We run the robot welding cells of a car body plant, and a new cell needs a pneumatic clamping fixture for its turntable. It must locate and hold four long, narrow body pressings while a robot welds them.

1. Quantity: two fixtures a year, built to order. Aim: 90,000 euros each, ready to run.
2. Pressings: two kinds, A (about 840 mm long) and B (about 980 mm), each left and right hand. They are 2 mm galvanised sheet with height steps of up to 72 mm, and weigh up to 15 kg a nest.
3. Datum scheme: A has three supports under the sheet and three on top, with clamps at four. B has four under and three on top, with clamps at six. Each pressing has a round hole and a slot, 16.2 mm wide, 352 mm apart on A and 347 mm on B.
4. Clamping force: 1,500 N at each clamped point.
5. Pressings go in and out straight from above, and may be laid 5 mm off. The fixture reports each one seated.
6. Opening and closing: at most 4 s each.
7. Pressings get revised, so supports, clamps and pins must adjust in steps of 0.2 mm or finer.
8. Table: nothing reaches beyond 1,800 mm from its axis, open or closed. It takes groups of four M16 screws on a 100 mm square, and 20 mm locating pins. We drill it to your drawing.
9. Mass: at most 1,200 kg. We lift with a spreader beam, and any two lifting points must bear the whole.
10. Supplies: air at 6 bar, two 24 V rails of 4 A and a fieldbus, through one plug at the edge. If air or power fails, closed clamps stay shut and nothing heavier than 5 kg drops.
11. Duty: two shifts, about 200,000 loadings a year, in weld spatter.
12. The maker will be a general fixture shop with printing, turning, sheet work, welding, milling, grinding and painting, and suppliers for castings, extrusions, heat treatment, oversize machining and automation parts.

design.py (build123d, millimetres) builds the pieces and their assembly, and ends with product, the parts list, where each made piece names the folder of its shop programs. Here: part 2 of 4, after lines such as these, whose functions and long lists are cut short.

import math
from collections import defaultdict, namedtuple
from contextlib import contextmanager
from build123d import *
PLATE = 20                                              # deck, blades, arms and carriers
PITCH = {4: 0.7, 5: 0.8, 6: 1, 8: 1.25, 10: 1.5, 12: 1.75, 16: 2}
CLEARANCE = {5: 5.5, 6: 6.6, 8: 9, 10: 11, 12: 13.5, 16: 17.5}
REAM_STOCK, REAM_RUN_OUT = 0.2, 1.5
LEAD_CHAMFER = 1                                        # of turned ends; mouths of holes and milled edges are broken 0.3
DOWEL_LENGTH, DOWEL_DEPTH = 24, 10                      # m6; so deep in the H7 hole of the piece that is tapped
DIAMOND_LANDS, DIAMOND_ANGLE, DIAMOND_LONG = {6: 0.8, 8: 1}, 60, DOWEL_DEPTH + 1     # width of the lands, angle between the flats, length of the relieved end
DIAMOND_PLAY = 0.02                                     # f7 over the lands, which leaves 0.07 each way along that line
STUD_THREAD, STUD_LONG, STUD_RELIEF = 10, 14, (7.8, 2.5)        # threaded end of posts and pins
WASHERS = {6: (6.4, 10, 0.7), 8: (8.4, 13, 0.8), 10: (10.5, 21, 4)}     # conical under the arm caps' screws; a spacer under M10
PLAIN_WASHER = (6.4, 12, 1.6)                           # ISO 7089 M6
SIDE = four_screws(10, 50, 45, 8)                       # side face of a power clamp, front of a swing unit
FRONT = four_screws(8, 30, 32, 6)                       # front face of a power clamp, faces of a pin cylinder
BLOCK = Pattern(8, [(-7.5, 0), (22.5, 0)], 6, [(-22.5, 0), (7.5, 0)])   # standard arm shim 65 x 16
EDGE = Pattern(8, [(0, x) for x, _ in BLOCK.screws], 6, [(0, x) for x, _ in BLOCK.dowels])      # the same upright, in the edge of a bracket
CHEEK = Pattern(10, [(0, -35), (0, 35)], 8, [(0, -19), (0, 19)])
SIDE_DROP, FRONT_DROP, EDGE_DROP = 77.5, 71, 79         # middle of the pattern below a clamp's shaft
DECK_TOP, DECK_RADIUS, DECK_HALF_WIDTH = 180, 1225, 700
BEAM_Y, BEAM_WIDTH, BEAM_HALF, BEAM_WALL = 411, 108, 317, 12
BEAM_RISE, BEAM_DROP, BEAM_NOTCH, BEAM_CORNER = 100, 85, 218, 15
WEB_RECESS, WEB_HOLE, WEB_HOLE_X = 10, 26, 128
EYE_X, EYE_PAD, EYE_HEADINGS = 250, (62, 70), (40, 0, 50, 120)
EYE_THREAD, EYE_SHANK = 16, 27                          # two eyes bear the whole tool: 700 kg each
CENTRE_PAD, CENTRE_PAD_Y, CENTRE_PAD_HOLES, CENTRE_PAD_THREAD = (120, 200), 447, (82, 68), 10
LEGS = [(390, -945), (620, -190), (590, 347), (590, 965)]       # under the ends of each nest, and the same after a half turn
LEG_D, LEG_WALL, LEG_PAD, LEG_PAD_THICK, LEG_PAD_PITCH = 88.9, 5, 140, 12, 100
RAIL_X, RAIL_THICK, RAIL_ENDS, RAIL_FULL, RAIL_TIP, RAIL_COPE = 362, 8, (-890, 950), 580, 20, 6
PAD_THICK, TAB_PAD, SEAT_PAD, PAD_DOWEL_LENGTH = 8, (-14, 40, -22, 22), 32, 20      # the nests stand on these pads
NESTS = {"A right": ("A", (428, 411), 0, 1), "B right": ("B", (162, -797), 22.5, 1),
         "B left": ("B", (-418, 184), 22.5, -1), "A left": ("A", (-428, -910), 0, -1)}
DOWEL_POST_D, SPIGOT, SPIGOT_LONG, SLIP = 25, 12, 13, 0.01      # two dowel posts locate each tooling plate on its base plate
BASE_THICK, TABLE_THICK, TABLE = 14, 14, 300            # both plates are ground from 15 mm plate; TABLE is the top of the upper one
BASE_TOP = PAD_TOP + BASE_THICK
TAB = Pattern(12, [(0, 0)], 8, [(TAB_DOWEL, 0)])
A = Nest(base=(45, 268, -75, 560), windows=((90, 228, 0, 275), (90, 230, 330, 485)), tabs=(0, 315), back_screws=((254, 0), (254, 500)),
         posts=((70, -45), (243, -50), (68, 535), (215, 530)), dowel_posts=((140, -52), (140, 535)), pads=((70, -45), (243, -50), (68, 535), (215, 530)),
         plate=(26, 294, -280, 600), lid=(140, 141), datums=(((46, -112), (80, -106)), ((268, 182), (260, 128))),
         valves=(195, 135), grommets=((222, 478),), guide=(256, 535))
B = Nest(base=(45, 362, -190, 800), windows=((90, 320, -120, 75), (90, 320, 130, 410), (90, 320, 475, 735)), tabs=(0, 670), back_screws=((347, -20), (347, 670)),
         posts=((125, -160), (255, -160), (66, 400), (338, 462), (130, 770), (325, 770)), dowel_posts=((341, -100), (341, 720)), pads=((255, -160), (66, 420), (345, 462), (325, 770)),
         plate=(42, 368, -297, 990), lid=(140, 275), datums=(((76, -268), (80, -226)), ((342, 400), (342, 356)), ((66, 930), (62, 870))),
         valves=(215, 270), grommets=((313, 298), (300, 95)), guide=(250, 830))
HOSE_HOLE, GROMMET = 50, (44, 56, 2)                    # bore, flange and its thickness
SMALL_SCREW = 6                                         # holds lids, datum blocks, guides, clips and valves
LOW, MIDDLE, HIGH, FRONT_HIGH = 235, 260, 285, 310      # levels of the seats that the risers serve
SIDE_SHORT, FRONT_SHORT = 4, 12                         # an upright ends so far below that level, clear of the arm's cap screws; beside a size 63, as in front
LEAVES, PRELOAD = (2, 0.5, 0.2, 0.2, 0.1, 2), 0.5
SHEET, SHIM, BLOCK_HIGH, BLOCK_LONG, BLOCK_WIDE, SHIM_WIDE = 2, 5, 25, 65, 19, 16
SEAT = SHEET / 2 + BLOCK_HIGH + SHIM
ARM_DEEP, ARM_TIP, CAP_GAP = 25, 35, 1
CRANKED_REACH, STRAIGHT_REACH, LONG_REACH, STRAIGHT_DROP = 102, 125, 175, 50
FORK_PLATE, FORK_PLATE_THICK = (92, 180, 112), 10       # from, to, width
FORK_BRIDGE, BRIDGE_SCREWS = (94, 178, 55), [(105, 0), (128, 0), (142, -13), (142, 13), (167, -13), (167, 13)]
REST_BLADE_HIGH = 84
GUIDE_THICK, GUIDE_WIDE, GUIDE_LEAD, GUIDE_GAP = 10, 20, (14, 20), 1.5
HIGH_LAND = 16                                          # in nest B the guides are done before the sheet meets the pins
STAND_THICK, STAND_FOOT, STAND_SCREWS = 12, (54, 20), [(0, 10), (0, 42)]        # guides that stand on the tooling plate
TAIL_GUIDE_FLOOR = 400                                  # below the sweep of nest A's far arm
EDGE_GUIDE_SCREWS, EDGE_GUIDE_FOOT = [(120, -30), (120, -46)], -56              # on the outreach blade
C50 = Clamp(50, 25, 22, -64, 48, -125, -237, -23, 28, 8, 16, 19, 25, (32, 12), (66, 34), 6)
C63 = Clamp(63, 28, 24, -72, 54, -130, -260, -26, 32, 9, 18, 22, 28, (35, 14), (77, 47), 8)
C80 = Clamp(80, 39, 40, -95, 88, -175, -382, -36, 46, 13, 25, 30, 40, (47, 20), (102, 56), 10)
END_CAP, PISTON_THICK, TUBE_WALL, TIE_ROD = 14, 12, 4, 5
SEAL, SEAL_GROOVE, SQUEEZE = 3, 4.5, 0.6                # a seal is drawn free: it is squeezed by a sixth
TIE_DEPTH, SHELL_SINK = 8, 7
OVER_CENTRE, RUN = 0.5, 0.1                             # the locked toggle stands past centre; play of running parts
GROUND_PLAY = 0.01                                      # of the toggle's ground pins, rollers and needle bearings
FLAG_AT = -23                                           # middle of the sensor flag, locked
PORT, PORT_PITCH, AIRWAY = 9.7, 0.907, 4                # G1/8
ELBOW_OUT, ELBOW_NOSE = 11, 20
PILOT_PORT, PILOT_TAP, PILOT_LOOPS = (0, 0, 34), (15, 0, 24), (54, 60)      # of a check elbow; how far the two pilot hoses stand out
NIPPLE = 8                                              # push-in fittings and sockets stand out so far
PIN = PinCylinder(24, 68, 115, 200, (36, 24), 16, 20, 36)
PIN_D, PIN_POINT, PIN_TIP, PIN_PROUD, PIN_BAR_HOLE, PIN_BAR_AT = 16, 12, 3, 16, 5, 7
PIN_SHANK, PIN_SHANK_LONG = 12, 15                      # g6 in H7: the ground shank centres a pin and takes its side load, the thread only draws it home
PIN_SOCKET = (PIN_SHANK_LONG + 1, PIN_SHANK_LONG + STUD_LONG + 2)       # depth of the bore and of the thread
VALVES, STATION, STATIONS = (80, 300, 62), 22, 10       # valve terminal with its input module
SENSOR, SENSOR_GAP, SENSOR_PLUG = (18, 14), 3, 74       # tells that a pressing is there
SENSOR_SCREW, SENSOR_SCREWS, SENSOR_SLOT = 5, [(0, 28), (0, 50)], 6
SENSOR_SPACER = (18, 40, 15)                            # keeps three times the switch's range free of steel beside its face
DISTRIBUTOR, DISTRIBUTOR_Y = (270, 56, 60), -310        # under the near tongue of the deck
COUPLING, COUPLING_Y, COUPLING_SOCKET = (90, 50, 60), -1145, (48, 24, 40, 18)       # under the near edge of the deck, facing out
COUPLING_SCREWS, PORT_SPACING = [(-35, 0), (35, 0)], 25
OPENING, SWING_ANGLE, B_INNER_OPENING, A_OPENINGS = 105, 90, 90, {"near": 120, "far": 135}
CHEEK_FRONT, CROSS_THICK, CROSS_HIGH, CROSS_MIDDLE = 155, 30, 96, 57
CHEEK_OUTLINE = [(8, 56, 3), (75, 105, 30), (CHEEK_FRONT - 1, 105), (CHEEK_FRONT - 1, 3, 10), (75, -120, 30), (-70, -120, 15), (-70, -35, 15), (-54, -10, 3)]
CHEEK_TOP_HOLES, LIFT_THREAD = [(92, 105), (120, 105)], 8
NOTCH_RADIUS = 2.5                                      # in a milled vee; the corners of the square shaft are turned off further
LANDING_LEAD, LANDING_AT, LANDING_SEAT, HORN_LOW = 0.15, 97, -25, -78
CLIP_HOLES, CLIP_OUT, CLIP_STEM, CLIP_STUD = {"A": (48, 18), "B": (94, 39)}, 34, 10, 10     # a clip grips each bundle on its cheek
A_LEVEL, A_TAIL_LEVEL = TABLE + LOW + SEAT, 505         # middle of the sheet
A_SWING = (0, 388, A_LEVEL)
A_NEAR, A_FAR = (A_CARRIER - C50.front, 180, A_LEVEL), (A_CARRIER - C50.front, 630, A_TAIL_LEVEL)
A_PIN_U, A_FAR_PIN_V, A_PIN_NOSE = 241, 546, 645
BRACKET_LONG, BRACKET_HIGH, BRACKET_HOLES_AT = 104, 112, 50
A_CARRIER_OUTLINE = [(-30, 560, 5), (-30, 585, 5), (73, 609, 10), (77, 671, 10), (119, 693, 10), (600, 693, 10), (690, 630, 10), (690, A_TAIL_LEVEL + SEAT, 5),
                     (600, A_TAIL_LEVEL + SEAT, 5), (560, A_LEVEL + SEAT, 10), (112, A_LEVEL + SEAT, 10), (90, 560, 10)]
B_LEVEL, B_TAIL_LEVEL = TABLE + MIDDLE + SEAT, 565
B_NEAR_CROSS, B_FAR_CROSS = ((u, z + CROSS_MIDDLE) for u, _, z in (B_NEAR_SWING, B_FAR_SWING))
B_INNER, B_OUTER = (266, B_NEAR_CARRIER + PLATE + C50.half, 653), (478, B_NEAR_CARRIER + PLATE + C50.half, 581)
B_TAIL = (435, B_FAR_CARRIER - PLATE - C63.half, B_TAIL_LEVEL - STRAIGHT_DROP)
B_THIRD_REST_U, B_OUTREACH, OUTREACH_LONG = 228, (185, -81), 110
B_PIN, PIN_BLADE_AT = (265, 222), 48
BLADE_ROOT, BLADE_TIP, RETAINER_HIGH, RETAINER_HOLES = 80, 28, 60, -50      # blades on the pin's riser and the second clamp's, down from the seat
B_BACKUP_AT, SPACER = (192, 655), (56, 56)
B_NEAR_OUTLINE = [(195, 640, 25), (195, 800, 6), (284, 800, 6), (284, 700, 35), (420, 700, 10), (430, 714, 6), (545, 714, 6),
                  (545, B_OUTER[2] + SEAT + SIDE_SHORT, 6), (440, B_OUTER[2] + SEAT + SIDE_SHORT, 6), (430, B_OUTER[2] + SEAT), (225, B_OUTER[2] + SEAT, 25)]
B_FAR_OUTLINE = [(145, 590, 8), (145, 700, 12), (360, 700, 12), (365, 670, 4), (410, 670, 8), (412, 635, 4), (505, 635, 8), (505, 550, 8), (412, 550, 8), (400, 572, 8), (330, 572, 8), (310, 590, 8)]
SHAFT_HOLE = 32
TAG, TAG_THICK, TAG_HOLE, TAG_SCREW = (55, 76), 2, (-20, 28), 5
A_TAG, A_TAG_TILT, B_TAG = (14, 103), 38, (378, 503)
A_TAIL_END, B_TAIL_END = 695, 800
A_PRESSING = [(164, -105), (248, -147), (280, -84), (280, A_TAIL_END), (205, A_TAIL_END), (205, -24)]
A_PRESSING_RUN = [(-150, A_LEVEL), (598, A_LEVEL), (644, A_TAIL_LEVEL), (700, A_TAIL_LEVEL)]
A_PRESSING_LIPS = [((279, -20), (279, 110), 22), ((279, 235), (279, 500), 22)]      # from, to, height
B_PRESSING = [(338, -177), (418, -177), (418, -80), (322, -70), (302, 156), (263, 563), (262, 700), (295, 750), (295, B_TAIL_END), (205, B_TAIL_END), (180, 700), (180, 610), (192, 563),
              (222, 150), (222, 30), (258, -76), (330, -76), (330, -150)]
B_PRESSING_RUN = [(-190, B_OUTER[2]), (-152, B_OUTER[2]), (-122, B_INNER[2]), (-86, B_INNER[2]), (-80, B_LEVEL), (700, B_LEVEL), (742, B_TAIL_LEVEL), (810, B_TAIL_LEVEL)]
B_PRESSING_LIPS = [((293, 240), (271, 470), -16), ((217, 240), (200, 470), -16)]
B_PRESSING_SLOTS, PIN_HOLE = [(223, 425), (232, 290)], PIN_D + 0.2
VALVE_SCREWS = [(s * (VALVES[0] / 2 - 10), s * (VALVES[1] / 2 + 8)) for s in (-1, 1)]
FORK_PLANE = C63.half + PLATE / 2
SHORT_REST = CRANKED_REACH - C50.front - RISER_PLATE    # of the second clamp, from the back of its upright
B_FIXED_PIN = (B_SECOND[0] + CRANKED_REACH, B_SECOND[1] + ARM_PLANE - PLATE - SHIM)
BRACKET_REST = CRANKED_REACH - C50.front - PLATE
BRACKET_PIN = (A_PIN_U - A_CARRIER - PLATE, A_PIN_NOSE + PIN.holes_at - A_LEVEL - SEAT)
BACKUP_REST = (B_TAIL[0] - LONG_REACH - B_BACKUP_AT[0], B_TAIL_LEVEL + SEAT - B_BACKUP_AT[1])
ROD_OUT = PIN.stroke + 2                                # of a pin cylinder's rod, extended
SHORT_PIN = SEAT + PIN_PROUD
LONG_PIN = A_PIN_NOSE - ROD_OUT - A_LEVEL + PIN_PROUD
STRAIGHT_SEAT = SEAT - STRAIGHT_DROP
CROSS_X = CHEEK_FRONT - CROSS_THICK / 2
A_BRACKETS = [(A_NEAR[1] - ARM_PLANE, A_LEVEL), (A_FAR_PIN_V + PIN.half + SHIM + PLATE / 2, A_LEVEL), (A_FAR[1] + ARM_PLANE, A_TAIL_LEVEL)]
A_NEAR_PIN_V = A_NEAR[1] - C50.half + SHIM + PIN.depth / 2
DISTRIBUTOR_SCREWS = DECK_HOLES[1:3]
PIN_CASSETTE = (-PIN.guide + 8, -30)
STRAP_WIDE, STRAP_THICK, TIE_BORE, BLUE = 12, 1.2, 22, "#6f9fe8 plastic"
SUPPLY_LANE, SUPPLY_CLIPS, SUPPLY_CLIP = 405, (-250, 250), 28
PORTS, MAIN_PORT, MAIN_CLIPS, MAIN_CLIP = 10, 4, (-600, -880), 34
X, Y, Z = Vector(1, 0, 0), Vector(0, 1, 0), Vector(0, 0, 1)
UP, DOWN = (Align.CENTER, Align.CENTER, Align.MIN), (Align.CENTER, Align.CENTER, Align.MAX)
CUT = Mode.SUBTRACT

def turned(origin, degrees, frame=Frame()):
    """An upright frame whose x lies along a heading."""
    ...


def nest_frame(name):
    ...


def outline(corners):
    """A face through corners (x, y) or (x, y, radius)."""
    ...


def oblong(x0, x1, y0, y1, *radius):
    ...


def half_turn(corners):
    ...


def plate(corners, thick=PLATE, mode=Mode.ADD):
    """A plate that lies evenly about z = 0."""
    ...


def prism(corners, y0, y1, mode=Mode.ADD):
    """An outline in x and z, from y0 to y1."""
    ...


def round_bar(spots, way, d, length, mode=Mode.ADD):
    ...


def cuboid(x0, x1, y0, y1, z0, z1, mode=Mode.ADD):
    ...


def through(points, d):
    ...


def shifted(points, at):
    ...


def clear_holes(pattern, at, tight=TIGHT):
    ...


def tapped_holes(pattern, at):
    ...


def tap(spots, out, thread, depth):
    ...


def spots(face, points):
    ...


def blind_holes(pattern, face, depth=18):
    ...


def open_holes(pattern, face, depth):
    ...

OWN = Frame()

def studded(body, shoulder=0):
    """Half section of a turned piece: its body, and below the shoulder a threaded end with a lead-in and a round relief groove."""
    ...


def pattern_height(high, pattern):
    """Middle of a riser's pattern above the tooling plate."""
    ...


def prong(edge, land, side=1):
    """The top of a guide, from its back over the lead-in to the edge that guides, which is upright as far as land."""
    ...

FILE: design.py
def standing_guide(nest, corners):      # drawn in v and z of its nest
    with BuildPart() as part:
        plate(corners, STAND_THICK)
        round_bar([(nest.guide[1] + v, TABLE, 0) for _, v in STAND_SCREWS], Y, CLEARANCE[SMALL_SCREW], STAND_FOOT[1], CUT)
    return part.part


def make_tail_guide():
    """Leads pressing A in lengthwise: one prong lies under its ramp, the other behind its end."""
    (long, high), start, end = STAND_FOOT, A.guide[1], A_TAIL_END + GUIDE_GAP
    crest, foot = map(Vector, A_PRESSING_RUN[1:3])
    down = (foot - crest).normalized()
    upper, lower = (p - X * (GUIDE_GAP - SHEET / 2 / down.Y) for p in (crest + down * 10, foot - down * 10))
    return standing_guide(A, [(start, TABLE), (start + long + 10, TABLE), (end + GUIDE_WIDE, TAIL_GUIDE_FLOOR - 15, 10), *prong(end, A_TAIL_LEVEL + HIGH_LAND),
                              (end, TAIL_GUIDE_FLOOR, 10), (lower.X, TAIL_GUIDE_FLOOR, 10), (lower.X, lower.Y, 5), (upper.X, upper.Y, 2), (upper.X - 8, upper.Y, 2),
                              (lower.X - GUIDE_WIDE, lower.Y - 10, 10), (lower.X - GUIDE_WIDE, TAIL_GUIDE_FLOOR - 30, 10), (start + long, TABLE + high, 5), (start, TABLE + high, 3)])


def make_end_guide():
    """Stands behind the tail of pressing B."""
    (long, high), start, end = STAND_FOOT, B.guide[1], B_TAIL_END + GUIDE_GAP
    return standing_guide(B, [(end, TABLE), (start + long, TABLE), (start + long, TABLE + high, 3), (end + GUIDE_WIDE, TABLE + high, 8), *prong(end, B_TAIL_LEVEL + HIGH_LAND)])


def make_edge_guide():      # at the near edge of pressing B; y = 0 is the seat of the rest
    land, top = SEAT + HIGH_LAND, SEAT + HIGH_LAND + GUIDE_LEAD[1]
    with BuildPart() as part:
        plate([(0, EDGE_GUIDE_FOOT), (GUIDE_THICK, EDGE_GUIDE_FOOT), (GUIDE_THICK, top), (GUIDE_THICK - 1, top), (0, land, 5)])
        round_bar([(0, y, 0) for _, y in EDGE_GUIDE_SCREWS], X, SMALL_SCREW, GUIDE_THICK, CUT)
    return part.part


def make_sensor_spacer():
    (wide, long, thick), middle = SENSOR_SPACER, sum(y for _, y in SENSOR_SCREWS) / 2
    with BuildPart() as part:
        plate(oblong(-wide / 2, wide / 2, middle - long / 2, middle + long / 2, 2), thick)
        through(SENSOR_SCREWS, CLEARANCE[SENSOR_SCREW])
    return part.part


def make_clamp_blade():
    """On the side of a size 50 clamp, with the seat of the rest; the origin is the clamp's shaft."""
    tip, low = CRANKED_REACH + ARM_TIP, -SEAT - REST_BLADE_HIGH
    with BuildPart() as part:
        plate([(35, -SEAT - SIDE_SHORT, 6), (C50.back, -SEAT - SIDE_SHORT, 6), (C50.back, low, 8), (C50.front + 10, low, 8), (tip, -SEAT - 30, 8), (tip, -SEAT), (45, -SEAT)])
        clear_holes(SIDE, (C50.rod_x, -SIDE_DROP))
        blind_holes(BLOCK, OWN.face((CRANKED_REACH, -SEAT, 0), Y, X), 14)
    return part.part


OUTREACH_HOLES, BLADE_HOLES = (pattern_height(high, EDGE) - MIDDLE for high in (FRONT_HIGH, MIDDLE))      # above the seat


def make_outreach_blade():
    tip, top, lobe = OUTREACH_LONG + ARM_TIP, OUTREACH_HOLES + 36, EDGE_GUIDE_SCREWS[0][0]
    with BuildPart() as part:
        plate([(0, top), (0, -45), (40, -45, 8), (lobe - 30, -36, 10), (lobe - 14, EDGE_GUIDE_FOOT, 6), (lobe + 14, EDGE_GUIDE_FOOT, 6), (tip, -BLADE_TIP, 6), (tip, 0), (55, 0), (32, top, 6)])
        through(EDGE_GUIDE_SCREWS, CLEARANCE[SMALL_SCREW])
        blind_holes(EDGE, OWN.face((0, OUTREACH_HOLES, 0), -X, Z), 14)
        blind_holes(BLOCK, OWN.face((OUTREACH_LONG, 0, 0), Y, X), 14)
    return part.part


def make_short_blade():     # carries the second clamp's rest
    tip = SHORT_REST + ARM_TIP
    with BuildPart() as part:
        plate([(0, 0), (0, -BLADE_ROOT), (24, -BLADE_ROOT, 6), (38, -BLADE_TIP, 10), (tip, -BLADE_TIP, 6), (tip, 0)])
        blind_holes(EDGE, OWN.face((0, BLADE_HOLES, 0), -X, Z), 14)
        blind_holes(BLOCK, OWN.face((SHORT_REST, 0, 0), Y, X), 14)
    return part.part


def make_retainer_blade():      # one shim pack lies behind it, and one between it and the retainer
    tip = SHORT_REST + ARM_TIP
    with BuildPart() as part:
        plate([(SHIM, -FRONT_SHORT), (SHIM, -BLADE_ROOT), (45, -BLADE_ROOT, 8), (tip, RETAINER_HOLES - 14, 6), (tip, RETAINER_HOLES + 14, 6), (45, -FRONT_SHORT, 8)])
        tapped_holes(BLOCK, (SHORT_REST, RETAINER_HOLES))
        blind_holes(EDGE, OWN.face((SHIM, BLADE_HOLES, 0), -X, Z), 14)
    return part.part


def make_pin_retainer():
    bore, tapped = PIN_SOCKET
    with BuildPart() as part:
        plate([(-ARM_TIP, -RETAINER_HIGH, 3), (ARM_TIP, -RETAINER_HIGH, 3), (ARM_TIP, RETAINER_HOLES + 12, 5), (PIN_D, 0), (-PIN_D, 0), (-ARM_TIP, RETAINER_HOLES + 12, 5)])
        clear_holes(BLOCK, (0, RETAINER_HOLES))
        tap([(0, 0, 0)], Y, STUD_THREAD, tapped)
        round_bar([(0, 0, 0)], -Y, PIN_SHANK - REAM_STOCK, bore + 1, CUT)
        round_bar([(0, 0, 0)], -Y, PIN_SHANK, bore, CUT)
    return part.part


def make_pin_blade():       # one shim pack lies behind it, and one between it and nest B's pin cylinder
    tip = PIN_BLADE_AT + PIN.half + 4
    with BuildPart() as part:
        plate([(SHIM, -FRONT_SHORT), (SHIM, -BLADE_ROOT), (tip, -BLADE_ROOT, 12), (tip, -FRONT_SHORT, 6)])
        clear_holes(FRONT, (PIN_BLADE_AT, SEAT - FRONT_DROP))
        blind_holes(EDGE, OWN.face((SHIM, BLADE_HOLES, 0), -X, Z), 14)
    return part.part


def make_pin_bracket():
    """Stands out from the carrier of nest A on a shim pack; holds a rest underneath and, on another pack, a pin cylinder on its face."""
    with BuildPart() as part:
        plate([(SHIM, 0), (BRACKET_LONG, 0), (BRACKET_LONG, BRACKET_HIGH, 12), (SHIM, BRACKET_HIGH)])
        through([A_TAG], TAG_SCREW)
        clear_holes(FRONT, BRACKET_PIN)
        blind_holes(EDGE, OWN.face((SHIM, BRACKET_HOLES_AT, 0), -X, Z), 14)
        blind_holes(BLOCK, OWN.face((BRACKET_REST, 0, 0), -Y, X), 14)
    return part.part


def make_rest_bracket():
    with BuildPart() as part:
        plate([(0, 0), (BRACKET_LONG, 0), (BRACKET_LONG, 50, 8), (50, BRACKET_HIGH - 26, 8), (0, BRACKET_HIGH - 26)])
        blind_holes(EDGE, OWN.face((0, BRACKET_HOLES_AT, 0), -X, Z), 14)
        blind_holes(BLOCK, OWN.face((BRACKET_REST, 0, 0), -Y, X), 14)
    return part.part


def make_backup_blade():
    x, seat = BACKUP_REST
    with BuildPart() as part:
        plate([(-30, 30, 8), (-30, -30, 8), (x - ARM_TIP - 5, seat), (x + ARM_TIP, seat), (x + ARM_TIP, 0, 8), (x + 5, 30, 8)])
        through(shifted(SENSOR_SCREWS, (x, seat)), SENSOR_SCREW)
        clear_holes(FRONT, (0, 0), tight=0)     # its dowels stay in the spacer
        blind_holes(BLOCK, OWN.face((x, seat, 0), -Y, X), 14)
    return part.part


def make_spacer_block():
    with BuildPart() as part:
        Box(*SPACER, 2 * C63.half)
        clear_holes(FRONT, (0, 0))
    return part.part


def locating_pin(long):
    """Shoulder at z = 0, ground shank and thread below, bullet nose at z = long."""
    r, shank, lead = PIN_D / 2, (PIN_SHANK - SLIP) / 2, LEAD_CHAMFER / 2
    with BuildPart() as part:
        revolve(studded([(shank - lead, -PIN_SHANK_LONG), (shank, lead - PIN_SHANK_LONG), (shank, 0), (r, 0), (r, long - PIN_POINT), (PIN_TIP / 2, long), (0, long)],
                        -PIN_SHANK_LONG), Axis.Z)
        round_bar([(0, -r, PIN_BAR_AT)], Y, PIN_BAR_HOLE, PIN_D, CUT)       # for a tommy bar
    return part.part


B_PIN_NOSE = TABLE + pattern_height(MIDDLE, FRONT) + PIN.holes_at
STUB_PIN = B_LEVEL + PIN_PROUD - B_PIN_NOSE - ROD_OUT


def make_fixed_pin():
    return locating_pin(SHORT_PIN)


def make_long_pin():
    return locating_pin(LONG_PIN)


def make_stub_pin():
    return locating_pin(STUB_PIN)


def diamond(d):
    """Corners of the four flats, which leave a land toward +y and one toward -y."""
    r, land, slope = (d - DIAMOND_PLAY) / 2, DIAMOND_LANDS[d] / 2, math.tan(math.radians(DIAMOND_ANGLE / 2))
    tip = math.sqrt(r ** 2 - land ** 2) + land / slope
    return [(0, tip), (tip * slope, 0), (0, -tip), (-tip * slope, 0)]


def diamond_pin(d):
    """The relieved end stands on z = 0, the round shank on that."""
    with BuildPart() as part:
        Cylinder((d - DIAMOND_PLAY) / 2, DIAMOND_LONG, align=UP)
        chamfer(part.edges().sort_by(Axis.Z)[0], d / 10)
        extrude(outline(diamond(d)), amount=DIAMOND_LONG, dir=Z, mode=Mode.INTERSECT)
        round_bar([(0, 0, DIAMOND_LONG)], Z, d, DOWEL_LENGTH - DIAMOND_LONG)
        chamfer(part.edges().sort_by(Axis.Z)[-1], d / 10)
    return part.part


def make_diamond_pin_6():
    return diamond_pin(6)


def make_diamond_pin_8():
    return diamond_pin(8)


# ================================================================ arms; the origin is the clamp's shaft
DIAGONAL, HUB_OUT = Vector(1, -1, 0).normalized(), Vector(-1, -1, 0).normalized()     # the hub is split across the square's corners


def hub_sizes(c):
    """Half the square, corner of the hub, half the pitch of the cap screws, depth of the cap's ears and of its crown."""
    return c.square / 2, *{50: (19, 19.5, 13, 22), 63: (23, 24, 18, 25), 80: (29, 30, 28, 40)}[c.bore]


def arm(c, reach, seat, back):
    s, h, screw, *_ = hub_sizes(c)
    tip = reach + ARM_TIP
    with BuildPart() as part:
        plate([(h, -h), (s, -s), (s, s), (-s, s), (-h, h), *back, (tip, seat + ARM_DEEP, 4), (tip, seat), (h + abs(seat + h), seat)])
        tap([DIAGONAL * screw, DIAGONAL * -screw], HUB_OUT, c.cap_screw, 2 * c.cap_screw + 5)
        open_holes(BLOCK, OWN.face((reach, seat + ARM_DEEP, 0), Y, X), ARM_DEEP)
    return part.part


def make_cranked_arm():
    return arm(C50, CRANKED_REACH, SEAT, [(18, SEAT + ARM_DEEP, 20)])


def make_straight_arm():
    return arm(C63, STRAIGHT_REACH, STRAIGHT_SEAT, [(0, 46, 10), (28, 46, 15), (72, STRAIGHT_SEAT + ARM_DEEP, 20)])


def make_long_arm():
    return arm(C63, LONG_REACH, STRAIGHT_SEAT, [(0, 46, 10), (28, 46, 15), (110, STRAIGHT_SEAT + ARM_DEEP, 40)])


def arm_cap(c):
    s, h, screw, ear, crown = hub_sizes(c)
    gap, wide, boss = CAP_GAP * math.sqrt(2), h * math.sqrt(2), screw - c.cap_screw

    def corner(along, deep, *radius):
        p = DIAGONAL * along + HUB_OUT * deep
        return (p.X, p.Y, *radius)

    with BuildPart() as part:
        plate([(s - gap, -s), (-s, -s), (-s, s - gap), corner(-wide, CAP_GAP), corner(-wide, ear), corner(-boss, ear), corner(-boss, crown, 6),
               corner(boss, crown, 6), corner(boss, ear), corner(wide, ear), corner(wide, CAP_GAP)])
        round_bar([DIAGONAL * screw, DIAGONAL * -screw], HUB_OUT, CLEARANCE[c.cap_screw], ear, CUT)
    return part.part


def make_arm_cap():
    return arm_cap(C50)


def make_large_arm_cap():
    return arm_cap(C63)


def make_cheek_cap():
    return arm_cap(C80)


def make_fork_bridge():
    start, end, wide = FORK_BRIDGE
    with BuildPart() as part:
        plate(oblong(start, end, -wide / 2, wide / 2, 4), FORK_PLATE_THICK)
        through(BRIDGE_SCREWS, BLOCK.thread)
    return part.part


def make_fork_plate():
    start, end, wide = FORK_PLATE
    with BuildPart() as part:
        plate([(start, -wide / 2, 5), (end - 15, -wide / 2, 5), (end, 15 - wide / 2, 5), (end, wide / 2 - 15, 5), (end - 15, wide / 2, 5), (start, wide / 2, 5)], FORK_PLATE_THICK)
        through(BRIDGE_SCREWS, CLEARANCE[BLOCK.thread])
        for y in (-FORK_PLANE, FORK_PLANE):
            through(shifted(BLOCK.screws, (STRAIGHT_REACH, y)), CLEARANCE[BLOCK.thread])
    return part.part


# ================================================================ swing arms and carriers
CHEEK_HUB = turned((0, 0, 0), 180 - LANDING_LEAD)       # as the hub of an arm, with the cap up and to the back


def make_cheek():
    """Its hub is split across the square's corners, and a cap clamps it on the shaft without play."""
    s, h, screw, *_ = hub_sizes(C80)
    hub = [(h + 3, -h - 3), (s, -s), (s, s, NOTCH_RADIUS), (-s, s), (-h - 3, h + 3)]
    with BuildPart() as part:
        plate(CHEEK_OUTLINE + [(*CHEEK_HUB.flat((x, y, 0)), *radius) for x, y, *radius in hub])
        tap([CHEEK_HUB.at(DIAGONAL * side * screw) for side in (-1, 1)], CHEEK_HUB.way(HUB_OUT), C80.cap_screw, 2 * C80.cap_screw + 5)
        tap([(*p, 0) for p in CHEEK_TOP_HOLES], Y, LIFT_THREAD, 2 * LIFT_THREAD)
        clear_holes(CHEEK, (CROSS_X, CROSS_MIDDLE))
        through(CLIP_HOLES.values(), SMALL_SCREW)
    return part.part


def make_cross_block():
    with BuildPart() as part:
        Box(2 * C80.half, CROSS_HIGH, CROSS_THICK)
        clear_holes(FRONT, (0, 0))
        tap([(0, CROSS_HIGH / 2, 0)], Y, LIFT_THREAD, 2 * LIFT_THREAD)      # for an eye, to lift the carrier by
        for side in (-1, 1):
            blind_holes(CHEEK, OWN.face((side * C80.half, 0, 0), X * side, Z))
    return part.part


def make_carrier_a():
    """Drawn in v and z of the nest."""
    with BuildPart() as part:
        plate(A_CARRIER_OUTLINE)
        clear_holes(FRONT, (A_SWING[1], A_SWING[2] + CROSS_MIDDLE), tight=0)
        for _, v, z in (A_NEAR, A_FAR):
            clear_holes(FRONT, (v, z + FRONT_DROP))
        for v, level in A_BRACKETS:
            clear_holes(EDGE, (v, level + SEAT + BRACKET_HOLES_AT))
    return part.part


def make_near_carrier():
    """Drawn in u and z of nest B."""
    with BuildPart() as part:
        plate(B_NEAR_OUTLINE)
        clear_holes(FRONT, B_NEAR_CROSS, tight=0)
        clear_holes(SIDE, (B_INNER[0] + C50.rod_x, B_INNER[2] + SIDE_DROP))
        clear_holes(SIDE, (B_OUTER[0] - C50.rod_x, B_OUTER[2] + SIDE_DROP))
        through([(B_INNER[0], B_INNER[2])], SHAFT_HOLE)
        blind_holes(BLOCK, OWN.face((B_OUTER[0] - CRANKED_REACH, B_OUTER[2] + SEAT, 0), -Y, X), 14)
    return part.part


def make_far_carrier():
    with BuildPart() as part:
        plate(B_FAR_OUTLINE)
        clear_holes(FRONT, B_FAR_CROSS, tight=0)
        tapped_holes(FRONT, B_BACKUP_AT)
        clear_holes(SIDE, (B_TAIL[0] - C63.rod_x, B_TAIL[2] + SIDE_DROP))
    return part.part


# ================================================================ bought: toggle clamps, with their insides
def fork_pin(c):
    return Vector(c.rod_x, 0, c.crank + OVER_CENTRE)


def stroke(c, degrees):
    """Travel of the piston that opens the arm by an angle."""
    a, link = math.radians(degrees), math.hypot(c.rod_x, OVER_CENTRE)
    return fork_pin(c).Z - c.crank * math.cos(a) + math.sqrt(link ** 2 - (c.rod_x + c.crank * math.sin(a)) ** 2)


def room(c):
    """Half the width of the toggle's chamber."""
    return c.eye + 2


def clamp_faces(c):
    """Tapped faces of a housing: pattern, face and depth."""
    sides = [(SIDE, OWN.face((c.rod_x, s * c.half, -SIDE_DROP), Y * s, X), 12) for s in (-1, 1)]
    front = (SIDE, OWN.face((c.front, 0, -SIDE_DROP), X, Y), 20) if c is C80 else (FRONT, OWN.face((c.front, 0, -FRONT_DROP), X, Y), 12)
    return [front] if c is C80 else sides + [front]


def unit_holes(faces):
    for pattern, face, depth in faces:
        round_bar(spots(face, pattern.screws), -face.z, pattern.thread, depth, CUT)
        round_bar(spots(face, pattern.dowels), -face.z, pattern.dowel, DOWEL_DEPTH + 1, CUT)


def unit_threads(faces, side=0):
    return [thread(pattern.thread, p, p - face.z * depth) for pattern, face, depth in faces for p in spots(face, pattern.screws) if p.Y * side >= 0]


def thread(d, start, end, male=False, pitch=None):
    return {"male": male, "d": d, "pitch": pitch or PITCH[d], "from": [*start], "to": [*end]}


def cassette_span(c):
    return c.joint + 10, -12


def cassette_screw(back, high):
    return Vector(back - 3, 5, high + 7)


def shell_screws(c):
    return [Vector(c.back + 12, c.half - SHELL_SINK, 8), Vector(c.front - 12, c.half - SHELL_SINK, c.joint + 15)]


def tie_rods(x, depth, half):
    return [(x + i * (depth / 2 - 8), j * (half - 5)) for i in (-1, 1) for j in (-1, 1)]


def tie_threads(x, depth, half, joint, male, side=0):
    return [thread(TIE_ROD, (*p, joint), (*p, joint + TIE_DEPTH + (not male)), male) for p in tie_rods(x, depth, half) if p[1] * side >= 0]


def clamp_shell(c, side):
    sweep, wide, track, (low, high) = c.crank + c.eye + 2, room(c), c.eye * 0.6 + GROUND_PLAY / 2, cassette_span(c)
    with BuildPart() as part:
        prism([(c.front, c.joint), (c.front, c.top, c.eye + 4), (c.rod_x - c.crank * 0.7, c.top, c.eye), (c.back, c.top * 0.45, 2 * c.eye), (c.back, c.joint)], 1 - c.half, c.half - 1)
        if c is not C80:                                                                # mounting pads; a swing unit has its cheeks there
            for z0, z1 in ((-SIDE_DROP - 31, -SIDE_DROP + 31), (c.joint, c.joint + 8)):
                cuboid(c.back, c.front, -c.half, c.half, z0, z1)
        prism([(c.journal / 2 + 1, -sweep + 2), (c.journal / 2 + 1, sweep + 1), (-sweep + 6, sweep + 1), (-sweep, sweep - 12), (-sweep, -sweep + 2)], -wide, wide, CUT)
        cuboid(c.rod_x - wide - 1, c.rod_x + wide + 1, -wide, wide, c.joint, 0, CUT)
        cuboid(c.back, c.rod_x, -6, 6, low, high, CUT)                                  # slot of the cassette
        cuboid(c.rod_x - track, c.rod_x + track, -wide - 4, wide + 4, fork_pin(c).Z - stroke(c, 135) - c.eye, fork_pin(c).Z + c.eye, CUT)     # roller tracks
        round_bar([(0, -c.half, 0)], Y, c.journal + 2 * RUN, 2 * c.half, CUT)
        round_bar([(0, -wide - c.bearing[1], 0)], Y, c.bearing[0], 2 * (wide + c.bearing[1]), CUT)
        round_bar([(c.rod_x, 0, 0)], Z, 6, c.top, CUT)                                  # release pin
        unit_holes(clamp_faces(c))
        round_bar(shell_screws(c), Y, 9.5, SHELL_SINK, CUT)
        round_bar(shell_screws(c), -Y, CLEARANCE[5], c.half - SHELL_SINK, CUT)
        round_bar(shell_screws(c), -Y, 5, c.half - SHELL_SINK + 14, CUT)
        round_bar([(*p, c.joint) for p in tie_rods(c.rod_x, cap_depth(c.piston), c.half - 1)], Z, TIE_ROD, TIE_DEPTH + 1, CUT)
        round_bar([cassette_screw(c.back, high) + X * 3], X, 4, 8, CUT)
        split(bisect_by=Plane.ZX, keep=Keep.TOP if side > 0 else Keep.BOTTOM)
    return part.part


def port_heights(joint, bottom):
    return joint - END_CAP / 2, bottom + END_CAP / 2


def oval(x, z, size, grow=0.0):
    with BuildSketch(Plane.XY.offset(z), mode=Mode.PRIVATE) as sketch:
        with Locations((x, 0)):
            SlotOverall(size[0] + 2 * grow, size[1] + 2 * grow)
    return sketch.sketch


def cap_depth(piston):
    return piston[0] + 20


def air_cylinder(x, joint, bottom, piston, half, rod, depth):
    """Flat oval tube between two caps on four tie rods, with a G1/8 port in the back of each cap."""
    with BuildPart() as part:
        for z in (bottom, joint - END_CAP):
            with BuildSketch(Plane.XY.offset(z)):
                with Locations((x, 0)):
                    RectangleRounded(depth, 2 * half, 5)
            extrude(amount=END_CAP)
        extrude(oval(x, bottom + END_CAP, piston, TUBE_WALL), amount=joint - bottom - 2 * END_CAP)
        ties = tie_rods(x, depth, half)
        round_bar([(*p, bottom + END_CAP) for p in ties], Z, TIE_ROD, joint - bottom - END_CAP + TIE_DEPTH)
        round_bar([(*p, bottom) for p in ties], Z, TIE_ROD + 1, 3, CUT)
        round_bar([(x, 0, bottom)], Z, 12, 2, CUT)                                      # plug over the adjuster
        extrude(oval(x, bottom + END_CAP, piston), amount=joint - bottom - 2 * END_CAP, mode=CUT)
        round_bar([(x, 0, joint - END_CAP)], Z, rod + RUN, END_CAP, CUT)
        round_bar([(x, 0, joint - END_CAP / 2 - SEAL_GROOVE / 2)], Z, rod + 2 * SEAL, SEAL_GROOVE, CUT)
        inlet = x - piston[0] / 2 + AIRWAY
        for z, way in zip(port_heights(joint, bottom), (-Z, Z)):
            round_bar([(x - depth / 2, 0, z)], X, PORT, 7, CUT)
            round_bar([(x - depth / 2, 0, z)], X, AIRWAY, inlet - x + depth / 2 + AIRWAY, CUT)
            round_bar([(inlet, 0, z)], way, AIRWAY - 1, END_CAP / 2, CUT)
    return part.part


def piston_disc(x, top, piston):
    groove = top - (PISTON_THICK + SEAL_GROOVE) / 2
    extrude(oval(x, top - PISTON_THICK, piston, -RUN), amount=PISTON_THICK)
    extrude(oval(x, groove, piston) - oval(x, groove, piston, -SEAL), amount=SEAL_GROOVE, mode=CUT)


def piston_seal(x, top, piston):
    with BuildPart() as part:
        extrude(oval(x, top - (PISTON_THICK + SEAL) / 2, piston, SQUEEZE), amount=SEAL)
        extrude(oval(x, top - (PISTON_THICK + SEAL) / 2, piston, -SEAL), amount=SEAL, mode=CUT)
    return part.part


def rod_seal(x, joint, rod):
    return ring((x, 0, joint - END_CAP / 2 - SEAL / 2), Z, rod + 2 * SEAL, rod - 2 * SQUEEZE, SEAL)


def ring(spot, way, outer, inner, length):
    with BuildPart() as part:
        round_bar([spot], way, outer, length)
        round_bar([spot], way, inner, length, CUT)
    return part.part


def adjuster_length(c):
    return c.joint - c.bottom - 2 * END_CAP - stroke(c, 80)


def clamp_piston(c):
    pin, wide, top = fork_pin(c), room(c) - 0.5, c.joint - END_CAP
    with BuildPart() as part:
        piston_disc(c.rod_x, top, c.piston)
        round_bar([(c.rod_x, 0, top)], Z, c.rod, pin.Z - top - 4 * c.eye)
        cuboid(c.rod_x - c.eye, c.rod_x + c.eye, -wide, wide, pin.Z - 4 * c.eye, pin.Z)                 # fork
        round_bar([pin - Y * wide], Y, 2 * c.eye, 2 * wide)
        cuboid(c.rod_x - c.eye, c.rod_x + c.eye, -c.eye / 2 - 2 * RUN, c.eye / 2 + 2 * RUN, pin.Z - 2 * c.eye, pin.Z + c.eye, CUT)
        round_bar([pin - Y * (wide + 4)], Y, c.eye * 1.2, 2 * wide + 8)                                  # pin with its rollers
        cuboid(c.back + 14, c.rod_x, -1, 1, FLAG_AT - 5, FLAG_AT + 5)                                     # sensor flag
        round_bar([(c.rod_x, 0, top - PISTON_THICK)], Z, 8, adjuster_length(c), CUT)
    return part.part


def clamp_link(c):
    pin, tip = fork_pin(c), Vector(0, 0, c.crank)
    with BuildPart() as part:
        with BuildSketch(Plane.XZ):
            SlotCenterPoint(((pin.X + tip.X) / 2, (pin.Z + tip.Z) / 2), (tip.X, tip.Z), 2 * c.eye)
        extrude(amount=c.eye / 2, both=True)
        round_bar([pin - Y * c.eye, tip - Y * c.eye], Y, c.eye * 1.2 + GROUND_PLAY, 2 * c.eye, CUT)
    return part.part


def shaft_end(c):
    return c.half + PLATE - 0.5


def clamp_crank(c):
    wide = room(c) - 2 * RUN
    with BuildPart() as part:
        with BuildSketch(Plane.XZ):
            SlotCenterPoint((0, c.crank / 2), (0, c.crank), 2 * c.eye)
        extrude(amount=wide, both=True)
        cuboid(-c.eye, c.eye, -c.eye / 2 - 2 * RUN, c.eye / 2 + 2 * RUN, 0, c.crank + c.eye, CUT)
        round_bar([(0, -wide, c.crank)], Y, c.eye * 1.2, 2 * wide)
        round_bar([(0, -c.half, 0)], Y, c.journal, 2 * c.half)
        with BuildSketch(Plane.XZ):
            Rectangle(c.square, c.square)
            Circle(c.journal / 2 - 0.5, mode=Mode.INTERSECT)
        extrude(amount=shaft_end(c), both=True)
    return part.part


def cassette(back, low, high, switches):
    """Flange, rail, two inductive switches, lamp housing and an M12 plug. The open switch is drawn where it is set on the rail, as one with it"""
    with BuildPart() as part:
        cuboid(back - 3, back, -11, 11, low - 3, high + 12)
        cuboid(back, back + 20, -5.9, -4.5, low + 1, high - 1)
        for z in switches:
            cuboid(back + 8, back + 20, -4.5, -2, z - 6, z + 6)
        cuboid(back - 14, back - 3, -10, 10, low + 4, low + 40)
        cuboid(*board_room(back, low), CUT)
        round_bar([(back - 14, y, low + 10) for y in (-6, 0, 6)], -X, 3, 0.8)           # power, open, closed
        round_bar([cassette_plug(back, low)], X, 13, 14)
        round_bar([cassette_screw(back, high)], X, 4.5, 3, CUT)
    return part.part


def board_room(back, low):
    return back - 9, back - 7.4, -8, 8, low + 4, low + 36


def cassette_board(back, low):
    """Carries the lamps and the output stages of both switches; it is potted in the cassette."""
    with BuildPart() as part:
        cuboid(*board_room(back, low))
    return part.part


def cassette_plug(back, low):
    return Vector(back - 28, 0, low + 28)


def release_pin(c):
    roof = c.crank + c.eye + 3
    with BuildPart() as part:
        round_bar([(c.rod_x, 0, roof)], -Z, 9, 3 - OVER_CENTRE - RUN)
        round_bar([(c.rod_x, 0, roof)], Z, 6 - RUN, c.top + 2 - roof)
        round_bar([(c.rod_x, 0, c.top + 2)], Z, 10, 4)
    return part.part

def elbow(check):
    """G1/8 to 8 mm tube; the thread points to -z, the hose leaves along x."""
    with BuildPart() as part:
        round_bar([(0, 0, -6)], Z, PORT, 6)
        with BuildSketch():
            RegularPolygon(8, 6)
        extrude(amount=3)
        round_bar([(0, 0, 3)], Z, 15, 25 if check else 17)
        round_bar([PILOT_PORT, PILOT_TAP] if check else [(0, 0, 26)], -Z, 8, 9)
        round_bar([(0, 0, ELBOW_OUT)], X, 13, ELBOW_NOSE)
        if check:
            round_bar([(0, 0, ELBOW_OUT)], -X, 8, 14)       # throttle screw and bleed button
        round_bar([(0, 0, -6)], Z, AIRWAY, ELBOW_OUT + 9, CUT)
        round_bar([(0, 0, ELBOW_OUT)], X, AIRWAY + 1, ELBOW_NOSE, CUT)
    return part.part


def make_throttle_elbow():
    return elbow(False)


def make_check_elbow():     # lets air out of a cylinder only while the other port's hose has pressure; drawn open
    return elbow(True)


ALLOY, STEEL = "aluminium 6061-T6", "alloy steel 42CrMo4"


def port_threads(back, joint, bottom):
    return [thread(PORT, (back, 0, z), (back + 7, 0, z), pitch=PORT_PITCH) for z in port_heights(joint, bottom)]


def cassette_thread(back, high):
    return thread(4, cassette_screw(back, high) + X * 3, cassette_screw(back, high) + X * 11)


def unit_screw(d, length):
    return cap_screw(d, length), "blackened steel", STEEL, [thread(d, (0, 0, 0), (0, 0, -length), True)]


def clamp_pieces(c):
    """Each part of a clamp: shape, finish, material, threads."""
    (low, high), faces, depth, under = cassette_span(c), clamp_faces(c), cap_depth(c.piston), c.joint - END_CAP - PISTON_THICK
    ties = (c.rod_x, depth, c.half - 1, c.joint)
    closing = [thread(5, (p.X, 0, p.Z), (p.X, -14, p.Z)) for p in shell_screws(c)]
    return {
        "left shell": (clamp_shell(c, 1), "aluminium", ALLOY, unit_threads(faces, 1) + tie_threads(*ties, False, 1) + [cassette_thread(c.back, high)]),
        "right shell": (clamp_shell(c, -1), "aluminium", ALLOY, unit_threads(faces, -1) + tie_threads(*ties, False, -1) + closing),
        "shell screw": unit_screw(5, c.half - SHELL_SINK + 12),
        "cylinder": (air_cylinder(c.rod_x, c.joint, c.bottom, c.piston, c.half - 1, c.rod, depth), "aluminium", ALLOY,
                     port_threads(c.rod_x - depth / 2, c.joint, c.bottom) + tie_threads(*ties, True)),
        "piston rod": (clamp_piston(c), "steel", STEEL, [thread(8, (c.rod_x, 0, under), (c.rod_x, 0, under + adjuster_length(c)))]),
        "piston seal": (piston_seal(c.rod_x, c.joint - END_CAP, c.piston), "black rubber", "rubber NBR", []),
        "rod seal": (rod_seal(c.rod_x, c.joint, c.rod), "black rubber", "rubber NBR", []),
        "angle adjuster": (adjuster(c), "steel", STEEL, [thread(8, (0, 0, 0), (0, 0, adjuster_length(c)), True)]),
        "toggle link": (clamp_link(c), "steel", STEEL, []),
        "crank shaft": (clamp_crank(c), "steel", STEEL, []),
        "needle bearing": (ring((0, room(c), 0), Y, c.bearing[0], c.journal + GROUND_PLAY, c.bearing[1]), "steel", "bearing steel 100Cr6", []),
        **{f"sensor cassette {opening}": (cassette(c.back, low, high, (FLAG_AT, FLAG_AT - stroke(c, opening))), "black plastic", "PA6-GF30", [])
           for opening in {OPENING, SWING_ANGLE, B_INNER_OPENING, *A_OPENINGS.values()}},
        "cassette board": (cassette_board(c.back, low), "green plastic", "FR4", []),
        "cassette screw": unit_screw(4, 10),
        "release pin": (release_pin(c), "blackened steel", STEEL, []),
        "release buffer": (ring((c.rod_x, 0, c.top), Z, 10, 6 - RUN, 2), "black rubber", "rubber NBR", [])}


def adjuster(c):
    with BuildPart() as part:
        Cylinder(4, adjuster_length(c), align=UP)
        with BuildSketch():
            RegularPolygon(2.3, 6)
        extrude(amount=4, mode=CUT)
    return part.part


# ================================================================ bought: pin cylinder; nose at z = 0, rod toward +z
PIN_FACES = [(FRONT, OWN.face((0, s * PIN.half, -PIN.holes_at), Y * s, X), 12) for s in (-1, 1)]
PIN_FRONT = (FRONT, OWN.face((PIN.depth / 2, 0, -PIN.holes_at), X, Y), 12)


def pin_pieces():
    back, top = -PIN.depth / 2, -PIN.guide - END_CAP
    with BuildPart() as guide:
        with BuildSketch():
            RectangleRounded(PIN.depth, 2 * PIN.half, 3)
        extrude(amount=-PIN.guide)
        for s in (-1, 1):
            cuboid(back, -back, s * PIN.half, s * (PIN.half - 1), -PIN.guide + 10, -PIN.holes_at - 28, CUT)
        round_bar([(0, 0, 0)], -Z, PIN.rod + 4, PIN.guide, CUT)
        cuboid(back, 0, -6, 6, *PIN_CASSETTE, CUT)
        unit_holes(PIN_FACES + [PIN_FRONT])
        round_bar([(*p, -PIN.guide) for p in tie_rods(0, PIN.depth, PIN.half - 2)], Z, TIE_ROD, TIE_DEPTH + 1, CUT)
        round_bar([cassette_screw(back, PIN_CASSETTE[1]) + X * 3], X, 4, 8, CUT)
    with BuildPart() as rod:
        piston_disc(0, top, PIN.piston)
        round_bar([(0, 0, top)], Z, PIN.rod, ROD_OUT - top)
        cuboid(back + 14, 0, -1, 1, -55, -45)
        for d, deep in zip((PIN_SHANK, STUD_THREAD), PIN_SOCKET):
            round_bar([(0, 0, ROD_OUT)], -Z, d, deep, CUT)
        round_bar([(0, 0, top - PISTON_THICK)], -Z, 12, PIN.length - PIN.guide - 2 * END_CAP - PISTON_THICK - PIN.stroke)     # stop
    ties = (0, PIN.depth, PIN.half - 2, -PIN.guide)
    return {
        "guide housing": (guide.part, "aluminium", ALLOY, unit_threads(PIN_FACES + [PIN_FRONT]) + tie_threads(*ties, False) + [cassette_thread(back, PIN_CASSETTE[1])]),
        "barrel": (air_cylinder(0, -PIN.guide, -PIN.length, PIN.piston, PIN.half - 2, PIN.rod, PIN.depth), "aluminium", ALLOY,
                   port_threads(back, -PIN.guide, -PIN.length) + tie_threads(*ties, True)),
        "piston rod": (rod.part, "steel", STEEL, [thread(STUD_THREAD, *((0, 0, ROD_OUT - deep) for deep in PIN_SOCKET))]),
        "piston seal": (piston_seal(0, top, PIN.piston), "black rubber", "rubber NBR", []),
        "rod seal": (rod_seal(0, -PIN.guide, PIN.rod), "black rubber", "rubber NBR", []),
        "bush": (ring((0, 0, 0), -Z, PIN.rod + 4, PIN.rod + 3 * GROUND_PLAY, 28), "bronze", "phosphor bronze", []),
        "sensor cassette": (cassette(back, *PIN_CASSETTE, (-50, -50 - PIN.stroke)), "black plastic", "PA6-GF30", []),
        "cassette board": (cassette_board(back, PIN_CASSETTE[0]), "green plastic", "FR4", []),
        "cassette screw": unit_screw(4, 10)}


# ================================================================ bought: the rest


def valve_port(station, row):
    """Rows 0 and 1 are the two air ports of a valve, row 2 the socket of its switches."""
    return Vector(-VALVES[0] / 2 - NIPPLE, -VALVES[1] / 2 + 20 + station * STATION, 18 + row * 17)


VALVE_INLETS = [Vector(x, VALVES[1] / 2 + NIPPLE, 45) for x in (-14, 14)]       # air; 24 V and fieldbus


def make_valve_terminal(hand):
    """Ten valves on a manifold, with a fieldbus node and sensor inputs; the node stands at either end."""
    wide, long, high = VALVES
    with BuildPart() as part:
        cuboid(-wide / 2, wide / 2, -long / 2 - 16, long / 2 + 16, 0, 6)
        cuboid(-wide / 2, wide / 2, -long / 2, long / 2, 6, 44)
        cuboid(-wide / 2, 20 - wide / 2, -long / 2, long / 2, 44, high)
        cuboid(-wide / 2, wide / 2, valve_port(STATIONS, 0).Y, long / 2, 44, high + 4)
        for k in range(STATIONS):
            y = valve_port(k, 0).Y
            cuboid(22 - wide / 2, wide / 2, y - STATION / 2 + 1, y + STATION / 2 - 1, 44, high)
        round_bar([valve_port(k, row) for k in range(STATIONS) for row in range(3)] + [valve_port(STATIONS, 2)], X, 14, NIPPLE)
        round_bar(VALVE_INLETS, -Y, 20, NIPPLE)
        through(VALVE_SCREWS, CLEARANCE[SMALL_SCREW])
        if hand < 0:
            mirror(about=Plane.XZ, mode=Mode.REPLACE)
    return part.part


def distributor_port(k):
    return Vector((k - (PORTS - 1) / 2) * PORT_SPACING, -DISTRIBUTOR[1] / 2 - NIPPLE, -DISTRIBUTOR[2] / 2)


def make_distributor():
    """Lets the air in through a soft-start valve, and shares air, 24 V and the fieldbus among the nests."""
    with BuildPart() as part:
        Box(*DISTRIBUTOR, align=DOWN)
        round_bar([distributor_port(k) for k in range(PORTS)], Y, 20, NIPPLE)
        round_bar([(x, 0, 0) for x, _ in DISTRIBUTOR_SCREWS], -Z, 10, 18, CUT)
    return part.part


def coupling_port(k):
    return Vector((k - 0.5) * PORT_SPACING, COUPLING[1] / 2 + NIPPLE, -COUPLING[2] / 2)


def make_multi_coupling():
    """Takes air, 24 V and the fieldbus from the cell by a keyed plug, which goes in level from outside the deck."""
    (_, long, high), (boss, out, bore, deep) = COUPLING, COUPLING_SOCKET
    mouth = Vector(0, -long / 2 - out, -high / 2)
    with BuildPart() as part:
        Box(*COUPLING, align=DOWN)
        round_bar([coupling_port(k) for k in range(2)], -Y, 20, NIPPLE)
        round_bar([mouth], Y, boss, out)
        round_bar([mouth], Y, bore, deep, CUT)
        cuboid(bore / 2 - 2, bore / 2 + 2, mouth.Y, mouth.Y + deep, mouth.Z - 3, mouth.Z + 3, CUT)
        through(COUPLING_SCREWS, CLEARANCE[SMALL_SCREW])
    return part.part


def make_part_sensor():
    wide, thick = SENSOR
    with BuildPart() as part:
        cuboid(SENSOR_GAP + SHEET / 2 - SEAT, SENSOR_PLUG - 14, -wide / 2, wide / 2, 0, thick)
        round_bar([(SENSOR_PLUG, 0, thick / 2)], -X, 10, 14)
        with BuildSketch():
            with Locations(*[(x, y) for y, x in SENSOR_SCREWS]):
                SlotCenterToCenter(SENSOR_SLOT, CLEARANCE[SENSOR_SCREW])
        extrude(amount=thick, mode=CUT)
    return part.part


def make_hose_strap(bore):
    return ring((0, 0, -STRAP_WIDE / 2), Z, bore + 2 * STRAP_THICK, bore, STRAP_WIDE)


def make_hose_clip(bore):
    """A strap on a stand-off with a threaded stud; the bundle runs along x."""
    with BuildPart() as part:
        round_bar([(0, 0, 0)], -Z, SMALL_SCREW, CLIP_STUD)
        round_bar([(0, 0, 0)], Z, CLIP_STEM, CLIP_OUT)
        round_bar([(-STRAP_WIDE / 2, 0, CLIP_OUT)], X, bore + 2 * STRAP_THICK, STRAP_WIDE)
        round_bar([(-STRAP_WIDE / 2, 0, CLIP_OUT)], X, bore, STRAP_WIDE, CUT)
    return part.part


def make_grommet():
    bore, flange, thick = GROMMET
    with BuildPart() as part:
        round_bar([(0, 0, -TABLE_THICK / 2)], Z, HOSE_HOLE, TABLE_THICK)
        for s in (-1, 1):
            round_bar([(0, 0, s * TABLE_THICK / 2)], Z * s, flange, thick)
        Hole(bore / 2)
    return part.part


def make_washer(d):
    inner, outer, thick = WASHERS[d]
    return ring((0, 0, 0), Z, outer, inner, thick)


def make_eye_bolt():
    """DIN 580 M16: collar 35, eye 35 inside and 63 outside, 62 high."""
    with BuildPart() as part:
        with Locations(Location((0, 0, 30.5), (90, 0, 0))):
            Torus(24.5, 7)
        split(bisect_by=Plane.XY.offset(3))
        Cone(17.5, 13, 12, align=UP)
        round_bar([(0, 0, 0)], -Z, EYE_THREAD, EYE_SHANK)
    return part.part


def pressing(plan, run, lips, level, holes, slots, hand):
    """The customer's sheet part, which lies in a nest; one pin takes a round hole, the other a slot that points at it."""
    with BuildPart() as part:
        with BuildSketch(Plane.YZ):
            with BuildLine():
                Polyline(*run)
                offset(amount=SHEET / 2, kind=Kind.INTERSECTION)
            make_face()
        extrude(amount=DECK_RADIUS)
        extrude(outline(plan), amount=DECK_RADIUS, dir=Z, mode=Mode.INTERSECT)
        for (u0, v0), (u1, v1), high in lips:
            corners = [(u0 - SHEET / 2, v0), (u0 + SHEET / 2, v0), (u1 + SHEET / 2, v1), (u1 - SHEET / 2, v1)]
            extrude(Plane.XY.offset(level) * outline(corners), amount=abs(high), dir=Z * math.copysign(1, high))
        first, second = map(Vector, holes)
        with BuildSketch(Plane.XY.offset(level)):
            with Locations(first):
                Circle(PIN_HOLE / 2)
            add(SlotCenterPoint(second, second + (first - second).normalized() * 2, PIN_HOLE, mode=Mode.PRIVATE))
        extrude(amount=SHEET, both=True, mode=CUT)
        for u, v in slots:
            cuboid(u - 3, u + 3, v - 25, v + 25, level - SHEET, level + SHEET, CUT)
        if hand < 0:
            mirror(about=Plane.XZ, mode=Mode.REPLACE)
    return part.part


def make_pressing(kind, hand):
    if kind == "A":
        return pressing(A_PRESSING, A_PRESSING_RUN, A_PRESSING_LIPS, A_LEVEL, [(A_PIN_U, A_NEAR_PIN_V), (A_PIN_U, A_FAR_PIN_V)], [], hand)
    return pressing(B_PRESSING, B_PRESSING_RUN, B_PRESSING_LIPS, B_LEVEL, [B_PIN, B_FIXED_PIN], B_PRESSING_SLOTS, hand)


def cap_screw(d, length):
    """ISO 4762."""
    head = {4: 7, 5: 8.5, 6: 10, 8: 13, 10: 16, 12: 18}[d]
    with BuildPart() as part:
        Cylinder(head / 2, d, align=UP)
        Cylinder(d / 2, length, align=DOWN)
        with BuildSketch(Plane.XY.offset(d)):
            RegularPolygon({4: 3, 5: 4, 6: 5, 8: 6, 10: 8, 12: 10}[d] / 2, 6, major_radius=False)
        extrude(amount=-d / 2, mode=CUT)
    return part.part


def dowel_pin(d, length):
    """ISO 2338."""
    with BuildPart() as part:
        Cylinder(d / 2, length, align=UP)
        chamfer(part.edges().filter_by(GeomType.CIRCLE), d / 10)
    return part.part


# ================================================================ putting it together
places, bodies = defaultdict(list), defaultdict(list, frame=[])
joins, joints, loops, stops, drives, tools, cables = [], [], [], [], [], [], []
order = [[]]                                            # the steps of the product, and of each group that is being built aside


def copy(piece, frame, body="frame", even="z"):
    places[piece].append(frame.location(even))
    name = f"{piece}-{len(places[piece])}"
    bodies[body].append(name)
    return name


def step(names, way, travel):
    order[-1].append({"put": names, "from": [round(v, 6) for v in way], "travel": travel} if order[-1] else {"put": names})


def put(piece, frame, way, body="frame", even="z", travel=40):
    name = copy(piece, frame, body, even)
    step([name], way, travel)
    return name


@contextmanager
def aside(name, way, travel=40):
    order.append([])
    yield
    steps = order.pop()
    order[-1].append({"group": name, "steps": steps})
    step(["@" + name], way, travel)


def screws(face, points, d, grip, length, body="frame", washers=False, beyond=5):
    # Every screw, post and pin goes in with medium thread locker, which is not listed among the joins
    under = WASHERS[d][2] if washers else 0
    for piece, z in [(f"Washer {d}", grip)] * washers + [(f"Screw M{d}x{length}", grip + under)]:
        step([copy(piece, face.sub((x, y, z)), body, "y") for x, y in points], face.z, length + beyond)


def plain_washers(face, points):
    """Gives the face on top of them."""
    step([copy("Plain washer", face.sub((x, y, 0)), even="y") for x, y in points], face.z, 10)
    return face.sub((0, 0, PLAIN_WASHER[2]))


def shim_pack(seat, body="frame", leaves=LEAVES, kind="Shim", travel=10):
    for k, thick in enumerate(leaves):
        put(f"{kind} {thick}", seat.sub((0, 0, sum(leaves[:k]) + thick / 2)), seat.z, body, "y", travel)


def dowel_set(face, pattern, held_by, body, length=DOWEL_LENGTH, depth=DOWEL_DEPTH):
    """A round dowel and, in a second hole, a diamond pin. held_by: the copy that they are pressed into."""
    kinds = f"Dowel {pattern.dowel}x{length}", f"Diamond pin {pattern.dowel}"
    along = Y if pattern is EDGE or pattern is CHEEK else X
    names = [copy(kind, face.face((x, y, -depth), Z, along), body, "y") for kind, (x, y) in zip(kinds, pattern.dowels)]
    joins.extend([name, held_by, "press"] for name in names)
    return names


def dowels(face, pattern, grip, held_by, body="frame", length=DOWEL_LENGTH, depth=DOWEL_DEPTH):
    """They are driven in from the side of the screw heads."""
    step(dowel_set(face, pattern, held_by, body, length, depth), face.z, grip + depth + 5)


def press_pins(face, pattern, holder, body="frame"):
    """They are pressed in while the holder's back lies on the anvil; what they locate is pushed onto them later."""
    step(dowel_set(face, pattern, holder, body), -face.z, DOWEL_LENGTH)


def bolt(face, pattern, grip, length, held_by, body="frame"):
    dowels(face, pattern, grip, held_by, body)
    screws(face, pattern.screws, pattern.thread, grip, length, body)


def weld(piece, *others):
    joins.extend([piece, other, "weld"] for other in others)    # MAG fillet welds


def under_deck(y):
    return OWN.sub((0, y, DECK_TOP - PLATE))


def build_frame():
    """The weldment, and what is fitted to it once it is machined and painted."""
    deck = put("Deck", OWN.sub((0, 0, DECK_TOP - PLATE / 2)), Z)
    for x, y in LEGS + half_turn(LEGS):
        leg = put("Leg", OWN.sub((x, y, LEG_PAD_THICK)), -Z)
        weld(leg, deck)
        weld(put("Mounting pad", OWN.sub((x, y, LEG_PAD_THICK / 2)), -Z), leg)
    eyes, beam_walls, tabs = [], [], {}
    for end in (-1, 1):
        top = OWN.sub((0, 0, DECK_TOP), X * end, Y * end)
        walls = [copy("Beam wall", top.sub((0, BEAM_Y + s * (BEAM_WIDTH - BEAM_WALL) / 2, 0), X, Z, -Y)) for s in (-1, 1)]
        for wall in walls[::-1]:        # up through the window, and along onto the tongue
            order[-1].append({"put": [wall], "path": [[*top.y * -BEAM_Y], [0, 0, -BEAM_RISE - 2 * PLATE]]})
        beam_walls += walls
        weld(deck, *walls)
        web = put("Beam web", top.sub((0, BEAM_Y, BEAM_RISE - WEB_RECESS - BEAM_WALL / 2)), Z)
        weld(web, *walls)
        for s in (-1, 1):
            weld(put("Beam end", top.sub((s * (BEAM_HALF + BEAM_WALL / 2), BEAM_Y, 0), Y, Z, X), Z, travel=130), *walls)
            pad = top.sub((s * EYE_X, BEAM_Y, BEAM_RISE - WEB_RECESS + PLATE / 2))
            weld(put("Eye pad", pad, Z), web)
            eyes.append(turned((0, 0, PLATE / 2), EYE_HEADINGS[len(eyes)], pad))
        rib = put("Rib", top.sub((0, 0, 0), Y, Z, X), Z)
        weld(rib, deck, walls[1])
        weld(put("Centre pad", top.sub((0, CENTRE_PAD_Y, BEAM_RISE + PLATE / 2)), Z), rib, *walls)
    for side in (-1, 1):
        weld(put("Rail", OWN.sub((side * (RAIL_X + RAIL_THICK / 2), 0, DECK_TOP - PLATE), Y * side, Z, X * side), -Z, travel=BEAM_DROP), deck, *beam_walls)
    for name, (kind, *_) in NESTS.items():
        n, nest = nest_frame(name).sub((0, 0, DECK_TOP + PAD_THICK / 2)), A if kind == "A" else B
        tabs.update({put("Tab pad", pad, Z, even="y"): pad for pad in (n.sub((0, v, 0)) for v in nest.tabs)})
        weld(deck, *[put("Seat pad", n.sub((*p, 0)), Z, even="y") for p in nest.back_screws + nest.pads])
    weld(deck, *tabs)
    for name, pad in tabs.items():
        dowels(pad.sub((0, 0, PAD_THICK / 2)), TAB, 0, name, length=PAD_DOWEL_LENGTH, depth=PAD_THICK)
    step([copy("Eye bolt", eye) for eye in eyes], Z, EYE_SHANK + 10)
    step([copy(f"Hose clip {SUPPLY_CLIP}", OWN.face((s * SUPPLY_LANE, y, DECK_TOP - PLATE), -Z, Y)) for s in (-1, 1) for y in SUPPLY_CLIPS], -Z, 20)
    step([copy(f"Hose clip {MAIN_CLIP}", under_deck(y).face((0, 0, 0), -Z, Y)) for y in MAIN_CLIPS], -Z, 20)
    put("Distributor", under_deck(DISTRIBUTOR_Y), -Z)
    screws(under_deck(0), DISTRIBUTOR_SCREWS, 10, PLATE, 35)
    put("Multi-coupling", under_deck(COUPLING_Y), -Z)
    screws(under_deck(COUPLING_Y).face((0, 0, 0), -Z, X), COUPLING_SCREWS, SMALL_SCREW, COUPLING[2], 70)


def valve_frame(n, nest):
    return n.sub((*nest.valves, BASE_TOP))
